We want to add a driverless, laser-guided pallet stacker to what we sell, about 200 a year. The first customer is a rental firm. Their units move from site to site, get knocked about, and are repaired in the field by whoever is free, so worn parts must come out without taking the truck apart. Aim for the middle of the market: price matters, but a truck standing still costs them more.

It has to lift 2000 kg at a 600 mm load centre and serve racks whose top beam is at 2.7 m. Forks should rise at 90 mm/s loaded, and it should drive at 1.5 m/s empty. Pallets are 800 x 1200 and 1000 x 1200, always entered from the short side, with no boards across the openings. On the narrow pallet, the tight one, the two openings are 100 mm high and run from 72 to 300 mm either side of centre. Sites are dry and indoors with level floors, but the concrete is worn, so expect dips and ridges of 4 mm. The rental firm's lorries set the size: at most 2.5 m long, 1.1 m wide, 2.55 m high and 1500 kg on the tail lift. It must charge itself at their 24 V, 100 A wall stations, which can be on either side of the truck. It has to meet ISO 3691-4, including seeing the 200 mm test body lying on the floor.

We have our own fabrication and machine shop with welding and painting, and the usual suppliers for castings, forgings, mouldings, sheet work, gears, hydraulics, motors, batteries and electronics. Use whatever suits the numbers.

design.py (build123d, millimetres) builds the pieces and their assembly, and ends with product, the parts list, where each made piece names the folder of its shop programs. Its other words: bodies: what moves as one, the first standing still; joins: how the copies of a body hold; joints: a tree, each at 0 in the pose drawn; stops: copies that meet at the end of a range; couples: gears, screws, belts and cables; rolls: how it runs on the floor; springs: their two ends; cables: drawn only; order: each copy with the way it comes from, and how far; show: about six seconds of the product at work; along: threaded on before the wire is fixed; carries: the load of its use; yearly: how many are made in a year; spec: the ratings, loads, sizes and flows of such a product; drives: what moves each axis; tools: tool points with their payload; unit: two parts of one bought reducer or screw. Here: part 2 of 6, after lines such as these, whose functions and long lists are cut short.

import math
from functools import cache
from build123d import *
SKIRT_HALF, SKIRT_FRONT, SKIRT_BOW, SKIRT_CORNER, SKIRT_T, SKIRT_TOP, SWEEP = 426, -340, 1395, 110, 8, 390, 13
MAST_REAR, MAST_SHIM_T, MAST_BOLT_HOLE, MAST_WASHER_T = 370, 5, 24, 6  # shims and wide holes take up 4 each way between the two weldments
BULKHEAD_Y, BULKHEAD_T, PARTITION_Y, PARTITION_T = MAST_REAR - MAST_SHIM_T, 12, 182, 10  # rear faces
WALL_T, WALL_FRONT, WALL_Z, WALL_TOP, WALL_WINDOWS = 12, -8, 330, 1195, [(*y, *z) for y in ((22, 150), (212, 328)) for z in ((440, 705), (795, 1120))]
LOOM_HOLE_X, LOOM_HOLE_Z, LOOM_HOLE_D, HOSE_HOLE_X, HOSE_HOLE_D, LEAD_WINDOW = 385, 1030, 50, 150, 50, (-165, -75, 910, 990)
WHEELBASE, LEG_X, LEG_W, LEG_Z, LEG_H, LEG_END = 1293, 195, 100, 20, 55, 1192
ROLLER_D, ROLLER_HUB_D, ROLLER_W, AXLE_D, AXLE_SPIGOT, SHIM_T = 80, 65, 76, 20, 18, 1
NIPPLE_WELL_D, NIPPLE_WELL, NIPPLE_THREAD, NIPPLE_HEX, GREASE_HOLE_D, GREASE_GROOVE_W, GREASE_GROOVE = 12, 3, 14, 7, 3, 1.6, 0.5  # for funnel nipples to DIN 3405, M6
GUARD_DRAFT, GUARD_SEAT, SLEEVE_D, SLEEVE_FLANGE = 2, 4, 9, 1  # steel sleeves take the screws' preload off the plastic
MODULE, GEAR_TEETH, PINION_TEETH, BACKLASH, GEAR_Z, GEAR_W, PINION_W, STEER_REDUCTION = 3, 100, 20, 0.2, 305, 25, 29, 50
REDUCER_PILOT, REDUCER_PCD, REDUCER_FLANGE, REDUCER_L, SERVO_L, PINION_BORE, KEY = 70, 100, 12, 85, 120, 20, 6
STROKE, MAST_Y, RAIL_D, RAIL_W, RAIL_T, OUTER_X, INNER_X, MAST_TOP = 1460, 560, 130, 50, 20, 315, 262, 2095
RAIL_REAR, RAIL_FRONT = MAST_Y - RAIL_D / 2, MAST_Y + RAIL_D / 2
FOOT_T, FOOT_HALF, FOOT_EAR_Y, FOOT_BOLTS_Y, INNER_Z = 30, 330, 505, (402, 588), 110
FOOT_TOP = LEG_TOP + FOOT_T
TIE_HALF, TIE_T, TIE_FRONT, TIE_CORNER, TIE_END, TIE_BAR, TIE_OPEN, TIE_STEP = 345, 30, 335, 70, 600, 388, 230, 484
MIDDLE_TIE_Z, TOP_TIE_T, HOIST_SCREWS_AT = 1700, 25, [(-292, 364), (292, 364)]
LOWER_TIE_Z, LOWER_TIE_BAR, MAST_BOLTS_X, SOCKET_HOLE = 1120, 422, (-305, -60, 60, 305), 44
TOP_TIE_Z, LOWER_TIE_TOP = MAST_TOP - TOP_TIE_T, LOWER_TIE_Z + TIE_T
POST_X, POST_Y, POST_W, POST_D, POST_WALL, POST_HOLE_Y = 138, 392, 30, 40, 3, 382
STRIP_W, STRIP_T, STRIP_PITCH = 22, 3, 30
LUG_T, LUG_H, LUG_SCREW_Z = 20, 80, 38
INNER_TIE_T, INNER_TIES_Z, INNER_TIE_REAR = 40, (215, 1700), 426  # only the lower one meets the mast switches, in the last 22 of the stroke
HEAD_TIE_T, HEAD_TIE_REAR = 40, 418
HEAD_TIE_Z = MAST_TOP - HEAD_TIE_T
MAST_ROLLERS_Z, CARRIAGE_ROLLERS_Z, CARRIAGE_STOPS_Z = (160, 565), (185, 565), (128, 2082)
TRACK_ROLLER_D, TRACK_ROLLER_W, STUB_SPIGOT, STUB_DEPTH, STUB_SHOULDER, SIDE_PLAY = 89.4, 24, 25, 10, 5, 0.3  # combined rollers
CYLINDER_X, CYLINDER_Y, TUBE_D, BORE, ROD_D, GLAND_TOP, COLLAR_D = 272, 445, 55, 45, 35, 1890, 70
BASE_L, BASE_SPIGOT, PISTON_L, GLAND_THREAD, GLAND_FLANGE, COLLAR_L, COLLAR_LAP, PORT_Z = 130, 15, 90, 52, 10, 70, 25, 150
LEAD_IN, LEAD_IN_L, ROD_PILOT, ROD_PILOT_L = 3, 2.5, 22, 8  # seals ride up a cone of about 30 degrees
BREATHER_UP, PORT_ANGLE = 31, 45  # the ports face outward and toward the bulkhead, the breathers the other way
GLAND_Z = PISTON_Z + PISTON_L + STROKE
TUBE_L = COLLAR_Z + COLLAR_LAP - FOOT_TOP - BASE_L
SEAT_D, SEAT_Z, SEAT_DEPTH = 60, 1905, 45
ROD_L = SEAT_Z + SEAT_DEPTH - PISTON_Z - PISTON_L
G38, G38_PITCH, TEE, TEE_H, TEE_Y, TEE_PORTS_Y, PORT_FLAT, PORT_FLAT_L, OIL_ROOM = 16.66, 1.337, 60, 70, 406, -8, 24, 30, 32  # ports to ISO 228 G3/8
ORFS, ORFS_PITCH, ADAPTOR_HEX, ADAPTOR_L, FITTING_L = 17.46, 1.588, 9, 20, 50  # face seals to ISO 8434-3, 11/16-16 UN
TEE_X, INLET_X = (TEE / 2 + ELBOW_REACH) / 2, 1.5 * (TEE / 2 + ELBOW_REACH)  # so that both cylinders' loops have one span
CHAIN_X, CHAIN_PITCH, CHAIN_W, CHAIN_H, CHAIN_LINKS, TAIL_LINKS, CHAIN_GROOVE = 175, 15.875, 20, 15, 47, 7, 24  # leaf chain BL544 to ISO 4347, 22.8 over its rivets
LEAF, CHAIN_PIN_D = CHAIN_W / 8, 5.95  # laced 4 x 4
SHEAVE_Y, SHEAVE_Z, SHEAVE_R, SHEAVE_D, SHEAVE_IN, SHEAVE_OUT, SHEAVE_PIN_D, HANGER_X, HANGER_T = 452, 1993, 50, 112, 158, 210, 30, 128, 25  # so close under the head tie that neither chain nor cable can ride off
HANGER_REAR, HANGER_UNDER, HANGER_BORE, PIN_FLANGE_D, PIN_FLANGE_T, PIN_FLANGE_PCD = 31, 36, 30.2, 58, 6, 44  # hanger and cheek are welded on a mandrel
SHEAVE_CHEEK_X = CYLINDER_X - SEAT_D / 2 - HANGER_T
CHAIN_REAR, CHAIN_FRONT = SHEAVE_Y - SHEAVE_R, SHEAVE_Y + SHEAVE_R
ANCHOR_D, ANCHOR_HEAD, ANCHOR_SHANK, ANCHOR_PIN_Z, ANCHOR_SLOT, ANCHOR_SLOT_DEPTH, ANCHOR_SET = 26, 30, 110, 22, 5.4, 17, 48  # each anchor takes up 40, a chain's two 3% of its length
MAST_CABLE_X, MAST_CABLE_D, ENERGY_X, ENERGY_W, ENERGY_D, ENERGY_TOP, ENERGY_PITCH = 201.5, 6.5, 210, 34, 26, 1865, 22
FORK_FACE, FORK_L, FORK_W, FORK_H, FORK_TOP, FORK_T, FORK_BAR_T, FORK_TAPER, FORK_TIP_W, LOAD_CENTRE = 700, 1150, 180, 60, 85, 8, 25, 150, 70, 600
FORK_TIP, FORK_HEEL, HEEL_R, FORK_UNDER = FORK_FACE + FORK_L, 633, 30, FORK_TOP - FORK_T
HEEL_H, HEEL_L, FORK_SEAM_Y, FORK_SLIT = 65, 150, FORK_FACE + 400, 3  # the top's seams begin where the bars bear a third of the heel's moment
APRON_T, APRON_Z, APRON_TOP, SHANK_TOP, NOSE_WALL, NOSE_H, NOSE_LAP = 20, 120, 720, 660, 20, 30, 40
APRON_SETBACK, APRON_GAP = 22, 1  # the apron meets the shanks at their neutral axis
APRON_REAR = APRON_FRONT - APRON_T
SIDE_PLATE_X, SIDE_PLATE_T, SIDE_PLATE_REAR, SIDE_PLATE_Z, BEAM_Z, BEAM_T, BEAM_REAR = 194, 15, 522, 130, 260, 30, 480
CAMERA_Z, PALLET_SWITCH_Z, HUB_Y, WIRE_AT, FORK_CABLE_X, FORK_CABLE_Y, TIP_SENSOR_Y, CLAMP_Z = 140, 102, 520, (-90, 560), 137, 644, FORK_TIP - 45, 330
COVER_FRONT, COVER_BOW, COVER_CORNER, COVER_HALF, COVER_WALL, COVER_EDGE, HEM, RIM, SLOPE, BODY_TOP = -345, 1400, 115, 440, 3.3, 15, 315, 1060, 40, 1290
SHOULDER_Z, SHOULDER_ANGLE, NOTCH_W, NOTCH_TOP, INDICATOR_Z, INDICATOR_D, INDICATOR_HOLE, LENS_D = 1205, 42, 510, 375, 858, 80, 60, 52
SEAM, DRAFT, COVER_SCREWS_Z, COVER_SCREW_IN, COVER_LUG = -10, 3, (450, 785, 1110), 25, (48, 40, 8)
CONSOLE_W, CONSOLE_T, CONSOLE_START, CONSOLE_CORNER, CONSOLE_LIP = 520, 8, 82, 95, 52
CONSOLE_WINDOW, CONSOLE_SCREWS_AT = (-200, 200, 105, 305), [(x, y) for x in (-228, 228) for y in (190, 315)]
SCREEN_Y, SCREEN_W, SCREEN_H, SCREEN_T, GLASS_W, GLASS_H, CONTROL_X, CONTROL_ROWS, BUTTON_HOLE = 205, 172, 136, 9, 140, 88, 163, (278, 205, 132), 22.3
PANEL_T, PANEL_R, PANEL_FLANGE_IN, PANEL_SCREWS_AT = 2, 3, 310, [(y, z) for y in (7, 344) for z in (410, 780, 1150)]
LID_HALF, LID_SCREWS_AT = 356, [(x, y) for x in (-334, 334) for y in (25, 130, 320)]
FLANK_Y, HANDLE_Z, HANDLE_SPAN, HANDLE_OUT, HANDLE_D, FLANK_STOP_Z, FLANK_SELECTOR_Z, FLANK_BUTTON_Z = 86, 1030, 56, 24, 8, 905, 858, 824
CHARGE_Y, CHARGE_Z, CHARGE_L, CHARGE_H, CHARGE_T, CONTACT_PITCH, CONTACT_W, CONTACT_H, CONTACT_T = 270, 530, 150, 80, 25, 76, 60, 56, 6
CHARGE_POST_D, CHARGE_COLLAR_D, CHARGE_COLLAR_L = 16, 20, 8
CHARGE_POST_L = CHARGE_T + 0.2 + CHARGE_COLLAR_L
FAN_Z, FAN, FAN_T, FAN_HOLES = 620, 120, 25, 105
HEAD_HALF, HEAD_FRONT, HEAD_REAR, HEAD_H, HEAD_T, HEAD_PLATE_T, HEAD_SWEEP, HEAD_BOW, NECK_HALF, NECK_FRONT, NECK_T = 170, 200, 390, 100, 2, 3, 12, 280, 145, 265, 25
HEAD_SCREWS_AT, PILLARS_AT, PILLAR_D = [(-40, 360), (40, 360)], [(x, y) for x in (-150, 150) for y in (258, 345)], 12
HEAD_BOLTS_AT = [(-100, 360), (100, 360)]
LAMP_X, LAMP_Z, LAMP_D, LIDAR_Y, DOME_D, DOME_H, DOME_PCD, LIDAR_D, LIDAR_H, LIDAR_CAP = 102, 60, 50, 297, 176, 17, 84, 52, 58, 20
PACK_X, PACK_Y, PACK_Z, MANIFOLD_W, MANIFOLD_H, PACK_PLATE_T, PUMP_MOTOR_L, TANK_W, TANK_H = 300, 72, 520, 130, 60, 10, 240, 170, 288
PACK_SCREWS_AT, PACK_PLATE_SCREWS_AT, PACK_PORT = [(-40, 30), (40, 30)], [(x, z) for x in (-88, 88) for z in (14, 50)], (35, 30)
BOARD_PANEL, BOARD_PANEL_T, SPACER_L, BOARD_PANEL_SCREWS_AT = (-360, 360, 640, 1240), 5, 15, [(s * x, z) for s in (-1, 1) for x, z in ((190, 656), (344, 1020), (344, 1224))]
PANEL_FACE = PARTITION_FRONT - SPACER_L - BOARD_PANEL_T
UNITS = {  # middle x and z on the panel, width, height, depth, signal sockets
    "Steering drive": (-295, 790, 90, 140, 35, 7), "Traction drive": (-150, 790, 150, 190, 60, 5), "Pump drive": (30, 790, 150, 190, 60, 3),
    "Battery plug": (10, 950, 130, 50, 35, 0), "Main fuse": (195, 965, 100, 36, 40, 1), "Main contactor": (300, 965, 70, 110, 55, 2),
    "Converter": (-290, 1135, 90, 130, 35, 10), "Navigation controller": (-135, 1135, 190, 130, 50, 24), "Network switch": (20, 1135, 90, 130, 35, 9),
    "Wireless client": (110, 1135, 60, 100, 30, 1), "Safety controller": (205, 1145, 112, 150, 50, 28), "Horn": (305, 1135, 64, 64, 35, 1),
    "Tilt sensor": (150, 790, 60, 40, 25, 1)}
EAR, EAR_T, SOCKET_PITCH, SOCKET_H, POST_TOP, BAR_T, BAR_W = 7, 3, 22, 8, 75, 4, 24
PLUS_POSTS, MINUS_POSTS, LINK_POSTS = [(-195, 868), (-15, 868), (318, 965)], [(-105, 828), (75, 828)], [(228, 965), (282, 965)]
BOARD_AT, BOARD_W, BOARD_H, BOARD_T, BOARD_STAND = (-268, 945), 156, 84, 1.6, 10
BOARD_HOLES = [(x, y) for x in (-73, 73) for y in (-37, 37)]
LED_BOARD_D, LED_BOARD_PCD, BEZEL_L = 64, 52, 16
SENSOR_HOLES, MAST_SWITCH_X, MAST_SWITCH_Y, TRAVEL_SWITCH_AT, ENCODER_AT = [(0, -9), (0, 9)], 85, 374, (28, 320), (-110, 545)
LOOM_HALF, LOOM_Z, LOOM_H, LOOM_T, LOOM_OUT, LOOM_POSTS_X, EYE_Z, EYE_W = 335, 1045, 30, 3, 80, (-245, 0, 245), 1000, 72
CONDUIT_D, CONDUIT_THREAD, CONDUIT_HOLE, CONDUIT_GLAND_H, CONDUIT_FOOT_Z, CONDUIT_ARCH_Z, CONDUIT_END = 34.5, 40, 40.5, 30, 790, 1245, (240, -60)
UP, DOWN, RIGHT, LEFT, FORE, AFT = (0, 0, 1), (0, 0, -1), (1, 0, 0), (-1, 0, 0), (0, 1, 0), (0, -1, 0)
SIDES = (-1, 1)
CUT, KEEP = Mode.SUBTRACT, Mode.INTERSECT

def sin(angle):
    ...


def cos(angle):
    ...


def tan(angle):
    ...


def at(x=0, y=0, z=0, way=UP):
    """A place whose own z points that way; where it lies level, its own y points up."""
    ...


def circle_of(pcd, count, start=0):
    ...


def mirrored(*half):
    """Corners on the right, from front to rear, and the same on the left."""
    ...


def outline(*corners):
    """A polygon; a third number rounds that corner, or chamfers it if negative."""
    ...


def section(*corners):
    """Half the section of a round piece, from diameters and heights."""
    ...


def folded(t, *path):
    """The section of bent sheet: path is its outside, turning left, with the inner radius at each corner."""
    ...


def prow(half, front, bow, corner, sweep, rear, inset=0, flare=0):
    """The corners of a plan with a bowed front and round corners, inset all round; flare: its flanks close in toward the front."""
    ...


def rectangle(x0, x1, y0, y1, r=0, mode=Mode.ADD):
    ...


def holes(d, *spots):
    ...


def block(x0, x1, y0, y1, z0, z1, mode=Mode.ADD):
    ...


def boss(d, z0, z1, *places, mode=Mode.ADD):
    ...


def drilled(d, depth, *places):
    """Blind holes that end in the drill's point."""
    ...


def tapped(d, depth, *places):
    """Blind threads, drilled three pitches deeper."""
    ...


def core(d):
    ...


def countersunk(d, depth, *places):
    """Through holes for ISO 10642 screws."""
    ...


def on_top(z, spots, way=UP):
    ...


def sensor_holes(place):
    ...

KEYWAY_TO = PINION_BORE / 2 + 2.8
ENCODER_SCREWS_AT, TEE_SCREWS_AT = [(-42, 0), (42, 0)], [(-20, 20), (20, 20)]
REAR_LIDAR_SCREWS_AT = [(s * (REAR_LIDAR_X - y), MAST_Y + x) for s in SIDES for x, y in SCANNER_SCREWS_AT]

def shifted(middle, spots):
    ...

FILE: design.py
@cache
def make_mast_foot():
    """Its ears carry the rear scanners"""
    with BuildPart() as foot:
        with BuildSketch():
            add(outline(*mirrored((FOOT_HALF, MAST_REAR + 2, 6), (FOOT_HALF, FOOT_EAR_Y, 15), (SKIRT_HALF, FOOT_EAR_Y, 15), (SKIRT_HALF, RAIL_FRONT + 2, 25))))
            holes(17.5, *[(s * LEG_X, y) for s in SIDES for y in FOOT_BOLTS_Y])
            holes(13.5, *[(s * CYLINDER_X, CYLINDER_Y) for s in SIDES])
        extrude(amount=FOOT_T)
        tapped(6, 14, *on_top(FOOT_T, shifted((TEE_X, TEE_Y), TEE_SCREWS_AT)))
        tapped(5, 12, *on_top(FOOT_T, shifted(ENCODER_AT, ENCODER_SCREWS_AT) + REAR_LIDAR_SCREWS_AT))
    return foot.part


def tie_outline(front, corner, *inside):
    """A tie that wraps round the outer rails from the drive end."""
    return outline(*mirrored((TIE_HALF, front, corner), (TIE_HALF, TIE_END, -18), (OUTER_X, TIE_END), *inside))


CYLINDER_CRADLE = [(OUTER_X, RAIL_REAR), (OUTER_X - RAIL_W + 2, RAIL_REAR), (OUTER_X - RAIL_W + 2, TIE_STEP), (TIE_OPEN, TIE_STEP)]
RELIEF, RAIL_CORNERS = 6, [(s * OUTER_X, RAIL_REAR) for s in SIDES]  # the torch leaves inside corners round
ENERGY_FOOT_SCREW = (ENERGY_X + 32, 388)


@cache
def make_lower_tie():
    """Bolted to the bulkhead; holds the chains' fixed ends"""
    with BuildPart() as tie:
        with BuildSketch():
            add(tie_outline(MAST_REAR, 8, *CYLINDER_CRADLE, (TIE_OPEN, LOWER_TIE_BAR)))
            holes(RELIEF, *RAIL_CORNERS)
            for s in SIDES:
                holes(TUBE_D + 2, (s * CYLINDER_X, CYLINDER_Y))
                holes(17, (s * CHAIN_X, CHAIN_REAR))
                holes(12, (s * MAST_CABLE_X, CHAIN_REAR))
                holes(13, (s * POST_X, POST_HOLE_Y), (s * STRIP_CABLE_X, POST_HOLE_Y))
        extrude(amount=TIE_T)
        tapped(16, 28, *[at(x, MAST_REAR, TIE_T / 2, AFT) for x in MAST_BOLTS_X])
        tapped(5, 12, at(*ENERGY_FOOT_SCREW, TIE_T))
    return tie.part


STRIP_CABLE_X = POST_X - POST_W / 2 - 9


def mast_switch(side, z=0):
    return Pos(side * MAST_SWITCH_X, MAST_SWITCH_Y, z) * Rot(0, 180, 0) * Rot(0, 0, -90 * side)


@cache
def make_middle_tie():
    inner, outer, back = POST_X - POST_W / 2 - 0.3, POST_X + POST_W / 2 + 0.3, POST_Y - POST_D / 2
    with BuildPart() as tie:
        with BuildSketch():
            add(tie_outline(TIE_FRONT, TIE_CORNER, *CYLINDER_CRADLE, (TIE_OPEN, TIE_BAR), (outer, TIE_BAR), (outer, back), (inner, back), (inner, TIE_BAR)))
            holes(RELIEF, *RAIL_CORNERS)
            holes(TUBE_D + 2, *[(s * CYLINDER_X, CYLINDER_Y) for s in SIDES])
        extrude(amount=TIE_T)
        tapped(3, 8, *[place for s in SIDES for place in sensor_holes(mast_switch(s))])
        tapped(5, 12, at(ENERGY_X + 6, TIE_BAR, TIE_T / 2, FORE))
    return tie.part


@cache
def make_top_tie():
    outer, back = POST_X + POST_W / 2 - 1, POST_Y + POST_D / 2 + 2
    with BuildPart() as tie:
        with BuildSketch():
            add(tie_outline(TIE_FRONT, TIE_CORNER, (OUTER_X, TIE_BAR, 35), (outer, TIE_BAR), (outer, back)))
            holes(12, *[(s * POST_X, POST_HOLE_Y) for s in SIDES])
            holes(8, *HEAD_SCREWS_AT)
            holes(9, *HEAD_BOLTS_AT)
            holes(16, *HOIST_SCREWS_AT)  # threads for eye bolts, closed by screws
        extrude(amount=TOP_TIE_T)
    return tie.part


POST_L = TOP_TIE_Z - LOWER_TIE_TOP


@cache
def make_tower_post():
    with BuildPart() as post:
        with BuildSketch():
            RectangleRounded(POST_W, POST_D, POST_WALL + 1)
            RectangleRounded(POST_W - 2 * POST_WALL, POST_D - 2 * POST_WALL, 1, mode=CUT)
        extrude(amount=POST_L)
    return post.part


@cache
def make_cable_rail():
    """Slotted for cable ties, beside the left post."""
    with BuildPart() as strip:
        with BuildSketch():
            rectangle(-STRIP_W / 2, STRIP_W / 2, 0, POST_L)
            with Locations((0, POST_L / 2)), GridLocations(0, STRIP_PITCH, 1, POST_L // STRIP_PITCH):
                RectangleRounded(11, 13, 3, mode=CUT)
        extrude(amount=STRIP_T)
    return strip.part


@cache
def make_cable_guard():
    """Beside the right post, notched above the middle tie."""
    notch = MIDDLE_TIE_Z + TIE_T - LOWER_TIE_TOP
    with BuildPart() as strip:
        with BuildSketch():
            add(outline((-STRIP_W / 2, 0), (STRIP_W / 2, 0), (STRIP_W / 2, POST_L), (-STRIP_W / 2, POST_L), (-STRIP_W / 2, notch + 46), (3, notch + 30, 6), (3, notch + 14, 6), (-STRIP_W / 2, notch)))
        extrude(amount=STRIP_T)
    return strip.part


@cache
def make_cylinder_lug():
    """Takes the screw that steadies a cylinder, and the hoist's shackle."""
    with BuildPart() as lug:
        with BuildSketch():
            add(outline((-32, 0), (120, 0), (120, LUG_H, 20), (30, LUG_H, 20), (-32, LUG_H - 20, 12)))
            holes(12, (0, LUG_SCREW_Z))
            holes(22, (38, LUG_SCREW_Z + 8))
        extrude(amount=LUG_T)
    return lug.part


@cache
def make_inner_tie():
    with BuildPart() as tie:
        with BuildSketch():
            add(outline(*mirrored((TIE_OPEN - 4, INNER_TIE_REAR, 15), (TIE_OPEN - 4, TIE_STEP + 3), (INNER_X - 6, TIE_STEP + 3), (INNER_X - 6, RAIL_REAR), (INNER_X - RAIL_W, RAIL_REAR),
                                  (SIDE_PLATE_X + 4, RAIL_REAR - 10), (SIDE_PLATE_X + 4, BEAM_REAR - 6, 4))))
        extrude(amount=INNER_TIE_T)
    return tie.part


@cache
def make_head_tie():
    """The cylinders push on its ends, and the sheaves hang from it."""
    lobe, back = CYLINDER_X + SEAT_D / 2 + 6, CYLINDER_Y + SEAT_D / 2 + 8
    with BuildPart() as tie:
        with BuildSketch():
            add(outline(*mirrored((SHEAVE_OUT, HEAD_TIE_REAR), (CYLINDER_X - 36, CYLINDER_Y - 36), (lobe, CYLINDER_Y - 36, 25), (lobe, back, 25), (INNER_X, back), (INNER_X, RAIL_REAR))))
        extrude(amount=HEAD_TIE_T)
    return tie.part


@cache
def make_rod_seat():
    length = HEAD_TIE_Z - SEAT_Z
    with BuildPart() as seat:
        revolve(section((ROD_D + 0.3, 0, -1), (SEAT_D, 0, -2), (SEAT_D, length, -2), (25, length), (25, SEAT_DEPTH), (ROD_D + 0.3, SEAT_DEPTH)), Axis.Z)
        boss(8, 0, SEAT_D / 2, at(0, 0, SEAT_DEPTH / 2, AFT), mode=CUT)
    return seat.part


HANGER_TOP, PIN_FLANGE_SCREWS_AT = HEAD_TIE_Z - SHEAVE_Z, circle_of(PIN_FLANGE_PCD, 2, 90)


@cache
def make_sheave_hanger():
    """Carries the inner end of the sheave's pin."""
    with BuildPart() as hanger:
        with BuildSketch():
            add(outline((-HANGER_REAR, HANGER_TOP), (-HANGER_REAR, -HANGER_UNDER, 28), (40, -HANGER_UNDER, 28), (40, HANGER_TOP)))
            holes(HANGER_BORE, (0, 0))
            holes(6, *PIN_FLANGE_SCREWS_AT)
        extrude(amount=HANGER_T)
    return hanger.part


@cache
def make_sheave_cheek():
    """Carries the pin's outer end, and is the gusset that joins head tie, rod seat and inner rail"""
    rail, low = RAIL_REAR - SHEAVE_Y, SEAT_Z - SHEAVE_Z
    with BuildPart() as cheek:
        with BuildSketch():
            add(outline((-HANGER_REAR, HANGER_TOP), (-HANGER_REAR, low, 15), (rail, low), (rail, HANGER_TOP)))
            holes(HANGER_BORE, (0, 0))
        extrude(amount=HANGER_T)
    return cheek.part


SHEAVE_BEARING_D, SHEAVE_BEARING_W = 55, 34  # SL04 5006
SHEAVE_SPACER_L = CHAIN_X - SHEAVE_BEARING_W / 2 - HANGER_X - HANGER_T
SHEAVE_SLEEVE_L = SHEAVE_CHEEK_X - CHAIN_X - SHEAVE_BEARING_W / 2 - 0.5


@cache
def make_sheave():
    """One groove for the chain and one for the carriage's cable, which runs at the same pitch radius."""
    inner, outer, cable, seat = SHEAVE_IN - CHAIN_X, SHEAVE_OUT - CHAIN_X, MAST_CABLE_X - CHAIN_X, SHEAVE_BEARING_W / 2
    grooves = [(-CHAIN_GROOVE / 2, CHAIN_GROOVE / 2, 2 * SHEAVE_R - CHAIN_H), (cable - 3.75, cable + 3.75, 2 * SHEAVE_R - MAST_CABLE_D)]
    with BuildPart() as sheave:
        revolve(section((SHEAVE_BEARING_D - 0.02, inner, -0.5), (SHEAVE_D, inner, -1), *[c for z0, z1, d in grooves for c in ((SHEAVE_D, z0), (d, z0), (d, z1), (SHEAVE_D, z1))],
                        (SHEAVE_D, outer, -1), (49, outer, -1), (49, seat), (SHEAVE_BEARING_D - 0.02, seat)), Axis.Z)
    return sheave.part


@cache
def make_sheave_pin():
    """Slides through hanger, bearing and cheek, and lies in double shear; its flange is screwed to the hanger."""
    d, end = SHEAVE_PIN_D - 0.03, SHEAVE_CHEEK_X + HANGER_T - HANGER_X - 1
    with BuildPart() as pin:
        revolve(section((0, -PIN_FLANGE_T), (PIN_FLANGE_D, -PIN_FLANGE_T, -0.5), (PIN_FLANGE_D, 0), (d, 0), (d, end, -1.5), (0, end)), Axis.Z)
        boss(6.6, -PIN_FLANGE_T, 0, *PIN_FLANGE_SCREWS_AT, mode=CUT)
    return pin.part


def bearing_spacer(length):
    with BuildPart() as spacer:
        revolve(section((SHEAVE_PIN_D + 0.2, 0, -0.3), (38, 0), (38, length), (SHEAVE_PIN_D + 0.2, length, -0.3)), Axis.Z)
    return spacer.part


@cache
def make_sheave_spacer():
    """Between hanger and bearing"""
    return bearing_spacer(SHEAVE_SPACER_L)


@cache
def make_sheave_sleeve():
    """Between bearing and cheek"""
    return bearing_spacer(SHEAVE_SLEEVE_L)


@cache
def make_chain_anchor():
    """M16 shank; three fingers take the chain's last two pairs of inner plates, so the pin has four shear planes"""
    with BuildPart() as anchor:
        revolve(section((0, -ANCHOR_SHANK), (16, -ANCHOR_SHANK, -1.5), (16, -4), (13.5, -4), (13.5, 0), (ANCHOR_D, 0, -0.5), (ANCHOR_D, ANCHOR_HEAD, -1), (0, ANCHOR_HEAD)), Axis.Z)
        for x in (-2 * LEAF, 2 * LEAF):
            block(x - ANCHOR_SLOT / 2, x + ANCHOR_SLOT / 2, -ANCHOR_D, ANCHOR_D, ANCHOR_HEAD - ANCHOR_SLOT_DEPTH, ANCHOR_HEAD, CUT)
        boss(6, -ANCHOR_D / 2, ANCHOR_D / 2, at(0, 0, ANCHOR_PIN_Z, RIGHT), mode=CUT)
    return anchor.part


# ---------------------------------------------------------------- cylinders

@cache
def make_cylinder_tube():
    """Honed tube 55 x 5, with a lead-in for the piston's seal."""
    with BuildPart() as tube:
        revolve(section((BORE, 0), (TUBE_D, 0), (TUBE_D, TUBE_L), (BORE + LEAD_IN, TUBE_L), (BORE, TUBE_L - LEAD_IN_L)), Axis.Z)
    return tube.part


@cache
def make_cylinder_base():
    """The fitting seals on the flat; the recess lets the oil under a piston that rests on the rim"""
    top, port = BASE_L + BASE_SPIGOT, PORT_Z - FOOT_TOP
    with BuildPart() as base:
        revolve(section((0, 0), (TUBE_D, 0, -1), (TUBE_D, BASE_L, -3), (BORE - 0.1, BASE_L), (BORE - 0.1, top, -1), (OIL_ROOM, top, -0.5), (OIL_ROOM, top - 2), (0, top - 2)), Axis.Z)
        block(-TUBE_D, -PORT_FLAT, -TUBE_D, TUBE_D, port - PORT_FLAT_L / 2, port + PORT_FLAT_L / 2, CUT)
        tapped(12, 20, at(way=DOWN))
        drilled(12, top - port + 4, at(z=top))
        boss(G38, -16, 0, at(-PORT_FLAT, 0, port, LEFT), mode=CUT)
        drilled(core(G38), 22, at(-PORT_FLAT, 0, port, LEFT))
    return base.part


BREATHER, O_RING_BORE, O_RING_SEAT = at(COLLAR_D / 2, 0, BREATHER_UP, RIGHT), 48, 6


@cache
def make_cylinder_collar():
    """The air above the piston passes round the gland's spigot to the breather, so no seal crosses a hole."""
    mouth, seat = GLAND_THREAD + 0.2, COLLAR_L - O_RING_SEAT
    with BuildPart() as collar:
        revolve(section((TUBE_D + 0.2, 0, -0.5), (COLLAR_D, 0, -2), (COLLAR_D, COLLAR_L, -0.5), (mouth + 1.2, COLLAR_L), (mouth, COLLAR_L - 1.8), (mouth, seat), (GLAND_THREAD, seat),
                        (GLAND_THREAD, COLLAR_LAP), (TUBE_D + 0.2, COLLAR_LAP)), Axis.Z)
        boss(6, -12, 0, BREATHER, mode=CUT)
    return collar.part


GLAND_L = GLAND_TOP - GLAND_Z
GLAND_SHOULDER = GLAND_L - GLAND_FLANGE
GLAND_THREAD_FROM, O_RING_Z, O_RING_GROOVE, ROD_SEAL_Z, WIPER_Z = 46, GLAND_SHOULDER - 3.4, 3.2, 62, 82


@cache
def make_cylinder_gland():
    """Guides the rod and ends the stroke; M52 x 2."""
    spigot, bore, low, high = BORE - 0.5, ROD_D + 0.15, O_RING_Z - O_RING_GROOVE / 2, O_RING_Z + O_RING_GROOVE / 2
    with BuildPart() as gland:
        revolve(section((bore, 0, -0.5), (spigot, 0, -1), (spigot, GLAND_THREAD_FROM),
                        (GLAND_THREAD, GLAND_THREAD_FROM, -1.5), (GLAND_THREAD, low), (O_RING_BORE, low), (O_RING_BORE, high), (GLAND_THREAD, high), (GLAND_THREAD, GLAND_SHOULDER),
                        (COLLAR_D, GLAND_SHOULDER), (COLLAR_D, GLAND_L, -1.5), (bore, GLAND_L, -0.5),
                        (bore, WIPER_Z + 5), (43, WIPER_Z + 5), (43, WIPER_Z), (bore, WIPER_Z), (bore, ROD_SEAL_Z + 7), (43, ROD_SEAL_Z + 7), (43, ROD_SEAL_Z), (bore, ROD_SEAL_Z)), Axis.Z)
        drilled(6, 5, *on_top(GLAND_L, circle_of(57, 2)))  # for a pin spanner
    return gland.part


PISTON_SEAL_Z, GUIDE_RING_Z = 10, 40


@cache
def make_piston():
    """A pilot centres it on the rod"""
    d, pilot = BORE - 0.3, PISTON_L + ROD_PILOT_L
    with BuildPart() as piston:
        revolve(section((0, 0), (d, 0, -1), (d, PISTON_SEAL_Z), (37, PISTON_SEAL_Z), (37, PISTON_SEAL_Z + 7), (d, PISTON_SEAL_Z + 7), (d, GUIDE_RING_Z), (42, GUIDE_RING_Z), (42, GUIDE_RING_Z + 15), (d, GUIDE_RING_Z + 15),
                        (d, PISTON_L, -0.5), (ROD_PILOT - 0.04, PISTON_L), (ROD_PILOT - 0.04, pilot, -0.5), (16.5, pilot), (16.5, pilot + 5), (20, pilot + 5), (20, pilot + 28, -2), (0, pilot + 28)), Axis.Z)
        drilled(6, 5, *on_top(0, circle_of(24, 2), DOWN))  # for a pin spanner
    return piston.part


ROD_PILOT_DRILL, ROD_THREAD_END = (ROD_PILOT - 0.5, ROD_PILOT_L + 1.5), 41


@cache
def make_piston_rod():
    """Hard-chromed bar, with a lead-in for the gland's seals and a reamed seat for the piston's pilot."""
    with BuildPart() as rod:
        revolve(section((0, ROD_PILOT_DRILL[1]), (ROD_PILOT, ROD_PILOT_DRILL[1]), (ROD_PILOT, 0, -0.5), (ROD_D, 0), (ROD_D, ROD_L - LEAD_IN_L), (ROD_D - LEAD_IN, ROD_L), (0, ROD_L)), Axis.Z)
        drilled(*ROD_PILOT_DRILL, at(way=DOWN))
        tapped(20, ROD_THREAD_END, at(way=DOWN))
    return rod.part


TEE_PORTS = [  # mouth and drilled depth: to the left cylinder, to the right one, from the pump
    (at(-TEE / 2, TEE_PORTS_Y, PORT_Z - FOOT_TOP, LEFT), TEE / 2 + 1), (at(0, TEE_PORTS_Y, TEE_H), 20), (at(TEE / 2, TEE_PORTS_Y, PORT_Z - FOOT_TOP, RIGHT), TEE / 2 + 1)]


@cache
def make_tee_block():
    """Shares the pump's oil between the cylinders"""
    with BuildPart() as tee:
        block(-TEE / 2, TEE / 2, -TEE / 2, TEE / 2, 0, TEE_H)
        for mouth, depth in TEE_PORTS:
            boss(G38, -16, 0, mouth, mode=CUT)
            drilled(core(G38), depth, mouth)
        boss(6.6, 0, TEE_H, *TEE_SCREWS_AT, mode=CUT)
    return tee.part


@cache
def make_pack_plate():
    with BuildPart() as plate:
        with BuildSketch():
            rectangle(-103, 103, -12, MANIFOLD_H + 12, 8)
            holes(11, *PACK_PLATE_SCREWS_AT)
        extrude(amount=PACK_PLATE_T)
        countersunk(10, PACK_PLATE_T, *on_top(0, PACK_SCREWS_AT, DOWN))
    return plate.part


# ---------------------------------------------------------------- carriage and forks

CAMERA_SCREWS_AT = [(-52, 0), (52, 0)]
FORK_INNER = FORK_W / 2 - FORK_BAR_T


@cache
def make_apron():
    """Lies between the shanks, fillet-welded on both faces and clear of their stressed edges. No opening is wider than 180."""
    half, inner, finger = LEG_X + FORK_W / 2, LEG_X - FORK_W / 2 - APRON_GAP, FORK_INNER - APRON_GAP
    with BuildPart() as apron:
        with BuildSketch():
            add(outline(*mirrored((70, FORK_TOP, 10), (70, APRON_Z), (inner, APRON_Z), (inner, SHANK_TOP), (LEG_X - finger, SHANK_TOP), (LEG_X - finger, APRON_Z),
                                  (LEG_X + finger, APRON_Z), (LEG_X + finger, SHANK_TOP), (half, SHANK_TOP), (half, APRON_TOP, 25))))
            rectangle(-75, 75, 330, 460, 15, CUT)
            rectangle(-75, 75, 495, 625, 15, CUT)
            rectangle(-40, 40, CAMERA_Z - 13, CAMERA_Z + 13, 6, CUT)
            holes(9, (0, PALLET_SWITCH_Z))  # looks at the pallet's end board, standing or lifted
        extrude(amount=APRON_T)
        tapped(5, 12, *on_top(APRON_T, shifted((0, CAMERA_Z), CAMERA_SCREWS_AT)))
        tapped(3, 8, *on_top(APRON_T, [(y, PALLET_SWITCH_Z + x) for x, y in SENSOR_HOLES]))
    return apron.part


@cache
def make_fork_bar(heel_r=HEEL_R):
    """Shank and blade in one, deepest at the heel: no weld crosses the heel, whose radius is ground smooth."""
    low, heel, end = FORK_TOP - FORK_H, FORK_TOP - HEEL_H, FORK_TIP - FORK_TAPER
    with BuildPart() as bar:
        with BuildSketch():
            add(outline((FORK_HEEL, heel, 20), (FORK_FACE + HEEL_L, heel), (FORK_SEAM_Y, low), (end - 260, low), (end, FORK_UNDER - NOSE_H), (end, FORK_TOP),
                        (FORK_FACE, FORK_TOP, heel_r), (FORK_FACE, SHANK_TOP), (FORK_HEEL, SHANK_TOP)))
        extrude(amount=FORK_BAR_T)
    return bar.part


@cache
def make_fork_top():
    """Between the bars and over the nose; open over the load rollers. Toward the heel it is a tongue that stands clear of the bars, unwelded."""
    end, tongue = FORK_TIP - FORK_TAPER, FORK_INNER - FORK_SLIT
    with BuildPart() as top:
        with BuildSketch():
            add(outline(*mirrored((tongue, FORK_CABLE_Y + 10, 5), (tongue, FORK_SEAM_Y - 30), (FORK_INNER, FORK_SEAM_Y), (FORK_INNER, end), (FORK_W / 2, end), (FORK_TIP_W / 2, FORK_TIP, 20))))
            rectangle(-ROLLER_W / 2 - 6, ROLLER_W / 2 + 6, WHEELBASE - 90, WHEELBASE + 90, 12, CUT)
            holes(3, *shifted((0, TIP_SENSOR_Y), SENSOR_HOLES))
        extrude(amount=FORK_T)
    return top.part


@cache
def make_fork_nose():
    """Carries the tip: it butts on the bars' ends and laps inside them. The tip sensor looks through it."""
    tip, tail, inside = FORK_TIP_W / 2 - 2, -FORK_TAPER - NOSE_LAP, FORK_INNER - NOSE_WALL
    with BuildPart() as nose:
        with BuildSketch():
            add(outline(*mirrored((FORK_INNER, tail), (FORK_INNER, -FORK_TAPER), (FORK_W / 2 - 2, -FORK_TAPER), (tip, -3, 18))))
            add(outline(*mirrored((inside, tail - 1), (inside, -90, 40), (tip - 13, -3 - NOSE_WALL, 8))), mode=CUT)
            holes(6, *[(s * FORK_INNER, -FORK_TAPER) for s in SIDES])  # reliefs for the bars' corners
        extrude(amount=NOSE_H)
        boss(9, -NOSE_WALL - 3, 0, at(0, -2, NOSE_H - 8, FORE), mode=CUT)
    return nose.part


@cache
def make_carriage_side():
    with BuildPart() as side:
        with BuildSketch():
            add(outline((SIDE_PLATE_REAR, SIDE_PLATE_Z, 20), (APRON_REAR, SIDE_PLATE_Z), (APRON_REAR, SHANK_TOP), (FORK_HEEL - 10, SHANK_TOP), (SIDE_PLATE_REAR, CARRIAGE_ROLLERS_Z[1] + 40, 20)))
            holes(STUB_SPIGOT, *[(MAST_Y, z) for z in CARRIAGE_ROLLERS_Z])
        extrude(amount=SIDE_PLATE_T)
        tapped(6, 12, at(SIDE_PLATE_REAR, CLAMP_Z, SIDE_PLATE_T / 2, LEFT))
    return side.part


HUB_SCREWS_AT = [(0, -27), (0, 27)]


@cache
def make_anchor_beam():
    with BuildPart() as beam:
        with BuildSketch():
            rectangle(-SIDE_PLATE_X, SIDE_PLATE_X, BEAM_REAR, FORK_HEEL)
            holes(17, *[(s * CHAIN_X, CHAIN_FRONT) for s in SIDES])
        extrude(amount=BEAM_T)
        tapped(5, 12, *on_top(0, [*shifted((0, HUB_Y), HUB_SCREWS_AT), WIRE_AT], DOWN))
    return beam.part


@cache
def make_carriage_bar():
    """Bar 25 x 30 across the shanks."""
    with BuildPart() as bar:
        block(-LEG_X - FORK_W / 2, LEG_X + FORK_W / 2, 0, APRON_REAR - FORK_HEEL, 0, 30)
    return bar.part


# ---------------------------------------------------------------- covers

DESK = Plane((0, COVER_FRONT, RIM), x_dir=RIGHT, z_dir=(0, -sin(SLOPE), cos(SLOPE)))
DESK_L = (BODY_TOP - RIM - (SEAM - COVER_FRONT) * tan(DRAFT)) / (sin(SLOPE) - cos(SLOPE) * tan(DRAFT))


def cover_form(inset, bottom=HEM, rear=SEAM):
    """The front cover as a solid, inset all over; flanks, shoulders and top lean in by the forming tool's draft."""
    plan = prow(COVER_HALF + (rear - SEAM) * tan(DRAFT), COVER_FRONT, COVER_BOW, COVER_CORNER, SWEEP, rear, inset, DRAFT)
    slopes = [DESK, Plane((0, SEAM, BODY_TOP), z_dir=(0, -sin(DRAFT), cos(DRAFT))),
              *[Plane((s * COVER_HALF, SEAM, SHOULDER_Z), z_dir=(s * cos(SHOULDER_ANGLE), -tan(DRAFT), sin(SHOULDER_ANGLE))) for s in SIDES]]
    with BuildPart() as form:
        extrude(Pos(0, 0, bottom) * outline(*plan), BODY_TOP + 50 - bottom)
        for slope in slopes:
            split(bisect_by=slope.offset(-inset), keep=Keep.BOTTOM)
        fillet([e for e in form.edges() if e.bounding_box().min.Z > RIM - 20 and e.bounding_box().min.Y < rear - 1], COVER_EDGE - inset)
    return form.part


def cover_flank(side, z, back=COVER_SCREW_IN, depth=0):
    """A place on the cover's flank, so far from the seam and so far under its skin."""
    return at(side * (COVER_HALF - back * sin(DRAFT)), SEAM - back * cos(DRAFT), z, (side * cos(DRAFT), -sin(DRAFT), 0)) * Pos(0, 0, -depth)


NOTCH_R, WINDOW_R = 8, 20

@cache
def make_front_cover():
    with BuildPart() as cover:
        add(cover_form(0))
        add(cover_form(COVER_WALL, HEM - 5, SEAM + 5), mode=CUT)
        with BuildSketch(Plane.XZ.offset(200)):
            rectangle(-NOTCH_W / 2, NOTCH_W / 2, HEM - 30, NOTCH_TOP, NOTCH_R)
            with Locations((0, INDICATOR_Z)):
                Circle(INDICATOR_HOLE / 2)
        extrude(amount=200, mode=CUT)
        with BuildSketch(DESK):  # window under the console
            rectangle(*CONSOLE_WINDOW, WINDOW_R)
            with Locations(*CONSOLE_SCREWS_AT):
                Circle(2.5)
        extrude(amount=10, both=True, mode=CUT)
        boss(SLEEVE_D, -6, 2, *[cover_flank(s, z) for s in SIDES for z in COVER_SCREWS_Z], mode=CUT)
    return cover.part


CONTROLS_AT = [(s * CONTROL_X, y) for s in SIDES for y in CONTROL_ROWS]
SCREEN_BODY, SCREEN_SCREWS_AT = (146, 110, 34), [(x, y) for x in (-80, 80) for y in (-52, 52)]


@cache
def make_console():
    """Lies on the slope and bends over the top edge."""
    turn, half = SLOPE - DRAFT, CONSOLE_W / 2
    apex = DESK_L + CONSOLE_T * tan(turn / 2)
    with BuildPart() as console:
        extrude(Plane.YZ * folded(CONSOLE_T, (apex + CONSOLE_LIP * cos(turn), CONSOLE_T - CONSOLE_LIP * sin(turn)), (apex, CONSOLE_T, COVER_EDGE), (0, CONSOLE_T)), half, both=True)
        extrude(outline(*prow(half, CONSOLE_START, 900, CONSOLE_CORNER, 10, 2 * DESK_L)), 60, both=True, mode=KEEP)
        boss(BUTTON_HOLE, 0, CONSOLE_T, *CONTROLS_AT, mode=CUT)
        block(-SCREEN_BODY[0] / 2 - 1, SCREEN_BODY[0] / 2 + 1, SCREEN_Y - SCREEN_BODY[1] / 2 - 1, SCREEN_Y + SCREEN_BODY[1] / 2 + 1, 0, CONSOLE_T, CUT)
        boss(3.4, 0, CONSOLE_T, *shifted((0, SCREEN_Y), SCREEN_SCREWS_AT), mode=CUT)
        drilled(5, 5.3, *on_top(0, CONSOLE_SCREWS_AT, DOWN))
    return console.part


@cache
def make_indicator_bezel():
    with BuildPart() as bezel:
        revolve(section((44, -BEZEL_L), (INDICATOR_HOLE - 0.4, -BEZEL_L, -0.5), (INDICATOR_HOLE - 0.4, 0), (INDICATOR_D, 0), (INDICATOR_D, 8, 5), (LENS_D + 0.2, 8, -0.5), (LENS_D + 0.2, 2), (44, 2)), Axis.Z)
        tapped(3, 7, *on_top(-BEZEL_L, circle_of(LED_BOARD_PCD, 2), DOWN))
    return bezel.part


@cache
def make_indicator_lens():
    with BuildPart() as lens:
        with BuildSketch(Plane.XZ):
            with BuildLine():
                Polyline((0, 10), (0, 0), (LENS_D / 2, 0), (LENS_D / 2, 6))
                TangentArc((0, 10), (LENS_D / 2, 6), tangent=(1, 0))
            make_face()
        revolve(axis=Axis.Z)
    return lens.part


@cache
def make_indicator_board():
    with BuildPart() as board:
        with BuildSketch():
            Circle(LED_BOARD_D / 2)
            holes(3.2, *circle_of(LED_BOARD_PCD, 2))
        extrude(amount=BOARD_T)
    return board.part


CONTACTS_Y, CHARGE_SCREWS_Z, CONTACT_SCREWS_Z = [CHARGE_Y + s * CONTACT_PITCH / 2 for s in SIDES], (-28, 28), (-14, 14)
FAN_SCREWS_AT = [(x, y) for x in (-FAN_HOLES / 2, FAN_HOLES / 2) for y in (-FAN_HOLES / 2, FAN_HOLES / 2)]


def side_panel(fan):
    """Flank, shoulder and top flange, drawn along the truck and up, its skin on z = 0."""
    top, front = BODY_TOP - PANEL_T, WALL_FRONT
    with BuildPart() as panel:
        extrude(Plane.YZ.offset(front) * folded(PANEL_T, (top, PANEL_FLANGE_IN - COVER_HALF), (top, -(top - SHOULDER_Z) * tan(SHOULDER_ANGLE), PANEL_R), (SHOULDER_Z, 0, PANEL_R), (HEM, 0)), BULKHEAD_Y - front)
        with BuildSketch():
            for d, spots in ((6.6, PANEL_SCREWS_AT + [(CHARGE_Y, CHARGE_Z + z) for z in CHARGE_SCREWS_Z]),
                             (BUTTON_HOLE, [(FLANK_Y, z) for z in (FLANK_STOP_Z, FLANK_SELECTOR_Z, FLANK_BUTTON_Z)]),
                             (4.5, [(FLANK_Y, HANDLE_Z + s * HANDLE_SPAN / 2) for s in SIDES] + shifted((FLANK_Y, FAN_Z), FAN_SCREWS_AT if fan else []))):
                with Locations(*spots):
                    Circle(d / 2)
            with Locations(*[(y, CHARGE_Z) for y in CONTACTS_Y]):  # clear of the live posts and nuts
                SlotCenterToCenter(2 * CONTACT_SCREWS_Z[1], CHARGE_COLLAR_D + 10, rotation=90)
            for middle, count in (((FLANK_Y, FAN_Z), 7), ((CHARGE_Y, 950), 14)):  # vents
                with Locations(middle), GridLocations(0, 14, 1, count):
                    SlotOverall(84, 7)
        extrude(amount=-PANEL_T, mode=CUT)
        boss(6.4, -PANEL_T, 0, *[at(y, top, x - COVER_HALF, FORE) for x, y in LID_SCREWS_AT if x > 0], mode=CUT)  # for clinch nuts
    return panel.part


@cache
def make_right_panel():
    return side_panel(fan=False)


@cache
def make_left_panel():
    with BuildPart() as panel:
        add(side_panel(fan=True))
        mirror(about=Plane.YZ, mode=Mode.REPLACE)
    return panel.part


@cache
def make_lid():
    """Over battery and electrics"""
    with BuildPart() as lid:
        with BuildSketch():
            rectangle(-LID_HALF, LID_HALF, WALL_FRONT, BULKHEAD_Y, 5)
            holes(5.5, *LID_SCREWS_AT)
            rectangle(-50, 50, 290, 315, 12, CUT)
        extrude(amount=PANEL_T)
    return lid.part


HANDLE_R = 12


@cache
def make_handle():
    with BuildPart() as handle:
        with BuildLine(Plane.YZ) as path:
            FilletPolyline((-HANDLE_SPAN / 2, 0), (-HANDLE_SPAN / 2, HANDLE_OUT), (HANDLE_SPAN / 2, HANDLE_OUT), (HANDLE_SPAN / 2, 0), radius=HANDLE_R)
        with BuildSketch(Plane((0, -HANDLE_SPAN / 2, 0))):
            Circle(HANDLE_D / 2)
        sweep(path=path.line)
        tapped(4, 8, *[at(0, s * HANDLE_SPAN / 2, 0, DOWN) for s in SIDES])
    return handle.part


@cache
def make_charge_block():
    with BuildPart() as insulator:
        with BuildSketch():
            Rectangle(CHARGE_L, CHARGE_H)
            for d, z in zip((9, CHARGE_POST_D + 0.5), CONTACT_SCREWS_Z):
                holes(d, *[(s * CONTACT_PITCH / 2, z) for s in SIDES])
        extrude(amount=CHARGE_T)
        tapped(6, 17, *[at(0, z, 0, DOWN) for z in CHARGE_SCREWS_Z])
    return insulator.part


@cache
def make_charge_contact():
    """The upper screw draws it onto its post, the lower one onto the block"""
    with BuildPart() as contact:
        block(-CONTACT_W / 2, CONTACT_W / 2, -CONTACT_H / 2, CONTACT_H / 2, 0, CONTACT_T)
        countersunk(8, CONTACT_T, *[at(0, z, CONTACT_T) for z in CONTACT_SCREWS_Z])
    return contact.part


@cache
def make_charge_post():
    """Carries the current through the block. Contact and lug are each screwed hard on one of its ends; the collar stands just clear, so no laminate lies in either grip"""
    collar = CHARGE_COLLAR_L - CHARGE_POST_L
    with BuildPart() as post:
        revolve(section((8, 0), (CHARGE_POST_D, 0, -0.3), (CHARGE_POST_D, collar), (CHARGE_COLLAR_D, collar), (CHARGE_COLLAR_D, -CHARGE_POST_L, -0.5), (8, -CHARGE_POST_L)), Axis.Z)
    return post.part


# ---------------------------------------------------------------- head

HEAD_CORNER = 6
HEAD_WALL_H = HEAD_H - 2 * HEAD_PLATE_T


def head_plan(inset=0):
    return prow(HEAD_HALF, HEAD_FRONT, HEAD_BOW, HEAD_CORNER, HEAD_SWEEP, HEAD_REAR, inset)


def lamp_place(side, z=0):
    return at(side * LAMP_X, head_plan()[2][1] + LAMP_X * tan(HEAD_SWEEP), z + LAMP_Z, (side * sin(HEAD_SWEEP), -cos(HEAD_SWEEP), 0))


@cache
def make_head_neck():
    with BuildPart() as neck:
        with BuildSketch():
            add(outline(*mirrored((NECK_HALF, NECK_FRONT, 30), (NECK_HALF, TIE_FRONT + 5), (HEAD_HALF - 2, TIE_FRONT + 5), (HEAD_HALF - 2, TIE_BAR), (POST_X + 12, TIE_BAR + 10))))
            holes(9, *HEAD_SCREWS_AT, *HEAD_BOLTS_AT)
            holes(12, *[(s * POST_X, POST_HOLE_Y) for s in SIDES])
        extrude(amount=NECK_T)
    return neck.part


@cache
def make_head_floor():
    with BuildPart() as floor:
        with BuildSketch():
            add(outline(*head_plan()))
            holes(9, *HEAD_SCREWS_AT, *HEAD_BOLTS_AT)
            for s in SIDES:
                rectangle(s * POST_X - 7, s * POST_X + 7, POST_HOLE_Y - 8, HEAD_REAR + 8, 6, CUT)
        extrude(amount=HEAD_PLATE_T)
    return floor.part


@cache
def make_head_front():
    with BuildPart() as front:
        extrude(folded(HEAD_T, *[(x, y, *[r - HEAD_T for r in rest]) for x, y, *rest in head_plan()]), HEAD_WALL_H)
        boss(BUTTON_HOLE, -HEAD_T, 0, *[lamp_place(s, -HEAD_PLATE_T) for s in SIDES], mode=CUT)
    return front.part


@cache
def make_head_back():
    with BuildPart() as back:
        block(HEAD_T - HEAD_HALF, HEAD_HALF - HEAD_T, 0, HEAD_WALL_H, 0, HEAD_T)
    return back.part


@cache
def make_head_pillar():
    with BuildPart() as pillar:
        boss(PILLAR_D, 0, HEAD_WALL_H)
        tapped(5, 12, at(z=HEAD_WALL_H))
    return pillar.part


LIDAR_SCREWS_AT, DOME_PILOT, DOME_SPIGOT = circle_of(36, 2), 60, 11


@cache
def make_head_lid():
    with BuildPart() as lid:
        with BuildSketch():
            add(outline(*head_plan()))
            holes(5.5, *PILLARS_AT, *shifted((0, LIDAR_Y), circle_of(DOME_PCD, 3, 90)))
            holes(DOME_PILOT, (0, LIDAR_Y))
        extrude(amount=HEAD_PLATE_T)
    return lid.part


@cache
def make_lidar_dome():
    """The lidar's level seat."""
    with BuildPart() as dome:
        with BuildSketch(Plane.XZ):
            with BuildLine():
                Polyline((DOME_D / 2, 2), (DOME_D / 2, 0), (DOME_PILOT / 2 - 0.2, 0), (DOME_PILOT / 2 - 0.2, -DOME_SPIGOT), (10, -DOME_SPIGOT), (10, DOME_H), (34, DOME_H))
                RadiusArc((34, DOME_H), (DOME_D / 2, 2), 200)
            make_face()
        revolve(axis=Axis.Z)
        boss(4.5, -DOME_SPIGOT, DOME_H, *LIDAR_SCREWS_AT, mode=CUT)
        tapped(5, 9, *on_top(0, circle_of(DOME_PCD, 3, 90), DOWN))
    return dome.part


# ---------------------------------------------------------------- electrical panel

def unit_ears(name):
    """Where a unit's two screws lie, from its middle."""
    w, h = UNITS[name][2:4]
    return [(s * (w / 2 - 10), s * (h / 2 + EAR)) for s in SIDES]


@cache
def make_electrical_panel():
    with BuildPart() as panel:
        with BuildSketch():
            rectangle(*BOARD_PANEL, 10)
            rectangle(*LEAD_WINDOW, 15, CUT)
            holes(9, *BOARD_PANEL_SCREWS_AT)
            holes(5, *[spot for name in UNITS for spot in shifted(UNITS[name][:2], unit_ears(name))])
            holes(3, *shifted(BOARD_AT, BOARD_HOLES))
            holes(6, *[(x, LOOM_Z) for x in LOOM_POSTS_X])
        extrude(amount=BOARD_PANEL_T)
    return panel.part


LOOM_Y = PANEL_FACE - LOOM_OUT


@cache
def make_loom_rail():
    """The loom is tied to its slots; its eye guides the drive unit's conduit on the steering axis, and its second tongue holds the conduit's fixed end."""
    low, top, half, (end_x, end_y) = LOOM_Z - LOOM_H / 2, LOOM_Z + LOOM_H / 2, EYE_W / 2, CONDUIT_END
    tongues = [corner for x in (0, end_x) for corner in ((x - half, low, 8), (x - half, EYE_Z), (x + half, EYE_Z), (x + half, low, 8))]
    with BuildPart() as rail:
        extrude(Plane.YZ * folded(LOOM_T, (end_y - half, EYE_Z), (LOOM_Y, EYE_Z, LOOM_T), (LOOM_Y, top)), LOOM_HALF, both=True)
        extrude(Plane.XZ * outline((-LOOM_HALF, low, 5), *tongues, (LOOM_HALF, low, 5), (LOOM_HALF, top, 5), (-LOOM_HALF, top, 5)), LOOM_Y - end_y, both=True, mode=KEEP)
        block(-half, half, end_y - half, -half, EYE_Z, EYE_Z + LOOM_T, CUT)
        fillet(rail.edges().filter_by(Axis.Z).filter_by_position(Axis.Y, end_y - half, -half), 25)
        boss(LOOM_HOLE_D, EYE_Z, EYE_Z + LOOM_T, mode=CUT)
        boss(CONDUIT_HOLE, EYE_Z, EYE_Z + LOOM_T, CONDUIT_END, mode=CUT)
        with BuildSketch(Plane.XZ.offset(-LOOM_Y)):
            with Locations(*[(x, LOOM_Z) for x in LOOM_POSTS_X]):
                Circle(3.3)
            with Locations(*[(s * x, LOOM_Z) for s in SIDES for x in range(35, LOOM_HALF, 60)]):
                RectangleRounded(8, 14, 3)
        extrude(amount=LOOM_T, mode=CUT)
    return rail.part


def spacer(d, bore, length):
    with BuildPart() as sleeve:
        revolve(section((bore, 0), (d, 0), (d, length), (bore, length)), Axis.Z)
    return sleeve.part


def busbar(posts, *bends):
    """Copper through the terminal posts, in straight runs."""
    path = [posts[0], *bends, posts[-1]]
    with BuildPart() as bar:
        with BuildSketch() as shape:
            for (x0, y0), (x1, y1) in zip(path, path[1:]):
                rectangle(x0 - BAR_W / 2, x1 + BAR_W / 2, y0 - BAR_W / 2, y1 + BAR_W / 2)
            fillet(shape.vertices(), 4)
            holes(9, *posts)
        extrude(amount=BAR_T)
    return bar.part


@cache
def make_plus_bar():
    return busbar(PLUS_POSTS, (PLUS_POSTS[-1][0], PLUS_POSTS[0][1]))


@cache
def make_minus_bar():
    return busbar(MINUS_POSTS)


@cache
def make_fuse_link():
    return busbar(LINK_POSTS)


@cache
def make_output_board():
    """Seven low-side switches, worked by the controllers' 24 V outputs; the three that let the truck move are fed through the stop loop, and their coils are clamped at 24 V so that they drop fast."""
    with BuildPart() as board:
        with BuildSketch():
            Rectangle(BOARD_W, BOARD_H)
            holes(3.2, *BOARD_HOLES)
        extrude(amount=BOARD_T)
    return board.part


# ---------------------------------------------------------------- standard parts

HEADS = {  # by size: across the head, its height, the key
    "ISO4762": {3: (5.5, 3, 2.5), 4: (7, 4, 3), 5: (8.5, 5, 4), 6: (10, 6, 5), 8: (13, 8, 6), 10: (16, 10, 8), 12: (18, 12, 10)},
    "ISO7380": {3: (5.7, 1.65, 2), 4: (7.6, 2.2, 2.5), 5: (9.5, 2.75, 3), 6: (10.5, 3.3, 4)},
    "ISO10642": {8: (17.9, 4.96, 5), 10: (22.4, 6.2, 6)}, "ISO4017": {10: (16, 6.4, 0), 12: (18, 7.5, 0), 16: (24, 10, 0)},
    "ISO4026": {8: (8, 0, 4)}, "ISO4028": {6: (6, 0, 3), 8: (8, 0, 4)}}
DOG_POINTS = {6: (4, 3.25), 8: (5.5, 4.3)}  # across and long
NUTS = {"ISO4032 M8": (13, 6.8), "ISO4032 M16": (24, 14.8), "ISO7040 M12": (18, 14.4), "ISO4035 M12": (18, 6), "ISO4035 M16": (24, 8)}


def hexagon(flats, z0, z1, mode=Mode.ADD):
    extrude(Pos(0, 0, z0) * outline(*circle_of(flats / cos(30), 6)), z1 - z0, mode=mode)


@cache
def make_screw(name):
    kind, size = name.split(" M")
    d, length = map(int, size.split("x"))
    across, high, key = HEADS[kind][d]
    with BuildPart() as screw:
        boss(d, -length + (DOG_POINTS[d][1] if kind == "ISO4028" else 0), 0)
        if kind == "ISO4028":
            boss(DOG_POINTS[d][0], -length, 0)
        elif kind == "ISO4017":
            hexagon(across, 0, high)
        elif kind == "ISO10642":
            revolve(section((0, 0), (across, 0), (d, -high), (0, -high)), Axis.Z)
        elif high:
            revolve(section((0, 0), (across, 0), (across, high, 0.85 * high if kind == "ISO7380" else -0.1 * high), (0, high)), Axis.Z)
        if key:
            top = 0 if kind == "ISO10642" else high
            hexagon(key, top - 0.45 * d, top, CUT)
    return screw.part


@cache
def make_nut(name):
    flats, high = NUTS[name]
    with BuildPart() as nut:
        hexagon(flats, 0, high)
        boss(int(name.split(" M")[1]), 0, 2 * high, mode=CUT)
    return nut.part


@cache
def make_ring(bore, d, width):
    """Washers, shims, seals and the rings of bearings."""
    return spacer(d, bore, width)


@cache
def make_spring_pin(d, wall, length):
    """As it sits, sprung shut in its hole."""
    with BuildPart() as pin:
        revolve(section((d - 2 * wall, 0), (d + 0.04, 0, -wall / 3), (d + 0.04, length, -wall / 3), (d - 2 * wall, length)), Axis.Z)
    return pin.part


@cache
def make_clip(groove, d, t, gap):
    with BuildPart() as clip:
        add(make_ring(groove, d, t))
        block(-gap / 2, gap / 2, 0, d, 0, t, CUT)
    return clip.part


@cache
def make_o_ring():
    with BuildPart() as ring:
        Torus(O_RING_BORE / 2 + 1.25, 1.25)
    return ring.part


@cache
def make_clinch_nut():
    with BuildPart() as nut:
        revolve(section((5, -0.9), (6.4, -0.9), (6.4, 0), (8.7, 0), (8.7, 2), (5, 2)), Axis.Z)
    return nut.part


@cache
def make_insert():
    with BuildPart() as insert:
        revolve(section((4, -5), (5, -5), (5, 0), (4, 0)), Axis.Z)
    return insert.part


@cache
def make_race(bore, parting, d, width, outer):
    rib = [(parting, width / 3), (parting + 4, width / 3), (parting + 4, 2 * width / 3), (parting, 2 * width / 3)]
    with BuildPart() as race:
        if outer:
            revolve(section((parting + 0.2, 0), (d, 0, -0.6), (d, width, -0.6), (parting + 0.2, width), *[(r + 0.2, z + (0.1 if z > width / 2 else -0.1)) for r, z in reversed(rib)]), Axis.Z)
        else:
            revolve(section((bore, 0, -0.6), (parting, 0), *rib, (parting, width), (bore, width, -0.6)), Axis.Z)
    return race.part


ROLLER_REACH, ROLLER_BORE, ROLLER_RACE = OUTER_X - RAIL_T - INNER_X - SIDE_PLAY, 40, 56


@cache
def make_stub_axle():
    """A combined roller's weld-on hub, with the side roller that an eccentric sets to the rail's web"""
    end = STUB_SHOULDER + TRACK_ROLLER_W
    with BuildPart() as stub:
        revolve(section((0, -STUB_DEPTH), (STUB_SPIGOT - 0.2, -STUB_DEPTH, -1), (STUB_SPIGOT - 0.2, 0), (48, 0), (48, STUB_SHOULDER),
                        (ROLLER_BORE + 0.02, STUB_SHOULDER), (ROLLER_BORE + 0.02, end, -0.7), (0, end)), Axis.Z)
        boss(24, -8, 8, at(0, 0, ROLLER_REACH - 12, RIGHT))
    return stub.part


@cache
def make_key():
    with BuildPart() as key:
        block(KEYWAY_TO - 0.3 - KEY, KEYWAY_TO - 0.3, -KEY / 2, KEY / 2, 3, PINION_W - 4)
    return key.part


@cache
def make_flange_nut(d, flange, flats, high):
    with BuildPart() as nut:
        boss(flange, 0, 2.5)
        hexagon(flats, 2.5, high)
        boss(d, 0, high, mode=CUT)
    return nut.part


@cache
def make_ring_nut(d, flats, high):
    with BuildPart() as nut:
        hexagon(flats, 0, high)
        boss(d, 0, high, mode=CUT)
    return nut.part


@cache
def make_grease_nipple():
    with BuildPart() as nipple:
        boss(6, -6.5, 0)
        hexagon(NIPPLE_HEX, 0, 3)
        boss(2, -6.5, 3, mode=CUT)
        revolve(section((0, 0.5), (5, 3), (0, 3)), Axis.Z, mode=CUT)
    return nipple.part


@cache
def make_mast_shim():
    """Drops over its bolt"""
    with BuildPart() as shim:
        with BuildSketch():
            RectangleRounded(50, 50, 4)
            with Locations((0, -25)):
                SlotCenterToCenter(50, 17, rotation=90, mode=CUT)
        extrude(amount=MAST_SHIM_T)
    return shim.part


@cache
def make_conduit_gland():
    """The conduit swivels in it, and its insert grips the leads"""
    with BuildPart() as gland:
        boss(CONDUIT_THREAD, -13, 0)
        hexagon(46, 0, 8)
        boss(44, 8, CONDUIT_GLAND_H)
        boss(32, -13, CONDUIT_GLAND_H, mode=CUT)
    return gland.part


@cache
def make_sleeve(length):
    """A headed compression sleeve for M6, pressed into plastic."""
    with BuildPart() as sleeve:
        revolve(section((6.6, -length), (SLEEVE_D + 0.1, -length), (SLEEVE_D + 0.1, 0), (10.8, 0), (10.8, SLEEVE_FLANGE), (6.6, SLEEVE_FLANGE)), Axis.Z)
    return sleeve.part


@cache
def make_grommet(d, t):
    with BuildPart() as grommet:
        revolve(section((d - 6, -t), (d, -t), (d, 0), (d + 8, 0), (d + 8, 2), (d - 6, 2)), Axis.Z)
    return grommet.part


@cache
def make_lead_grommet():
    """Lines the window that the battery's leads pass, through panel and partition"""
    x0, x1, z0, z1 = LEAD_WINDOW
    with BuildPart() as grommet:
        for out, amount in ((0, PANEL_FACE - PARTITION_Y), (4, 2)):
            with BuildSketch():
                rectangle(x0 - out, x1 + out, z0 - out, z1 + out, 15 + out)
                rectangle(x0 + 3, x1 - 3, z0 + 3, z1 - 3, 12, CUT)
            extrude(amount=amount)
    return grommet.part


@cache
def make_fitting():
    """An adaptor from G3/8 to a face seal"""
    with BuildPart() as fitting:
        boss(G38, -12, 0)
        hexagon(22, 0, ADAPTOR_HEX)
        boss(ORFS, ADAPTOR_HEX, ADAPTOR_L)
        boss(7, -12, ADAPTOR_L, mode=CUT)
    return fitting.part


def swivel_nut():
    hexagon(22, ADAPTOR_HEX + 2, ADAPTOR_L + 7)
    boss(ORFS, ADAPTOR_HEX, ADAPTOR_L, mode=CUT)
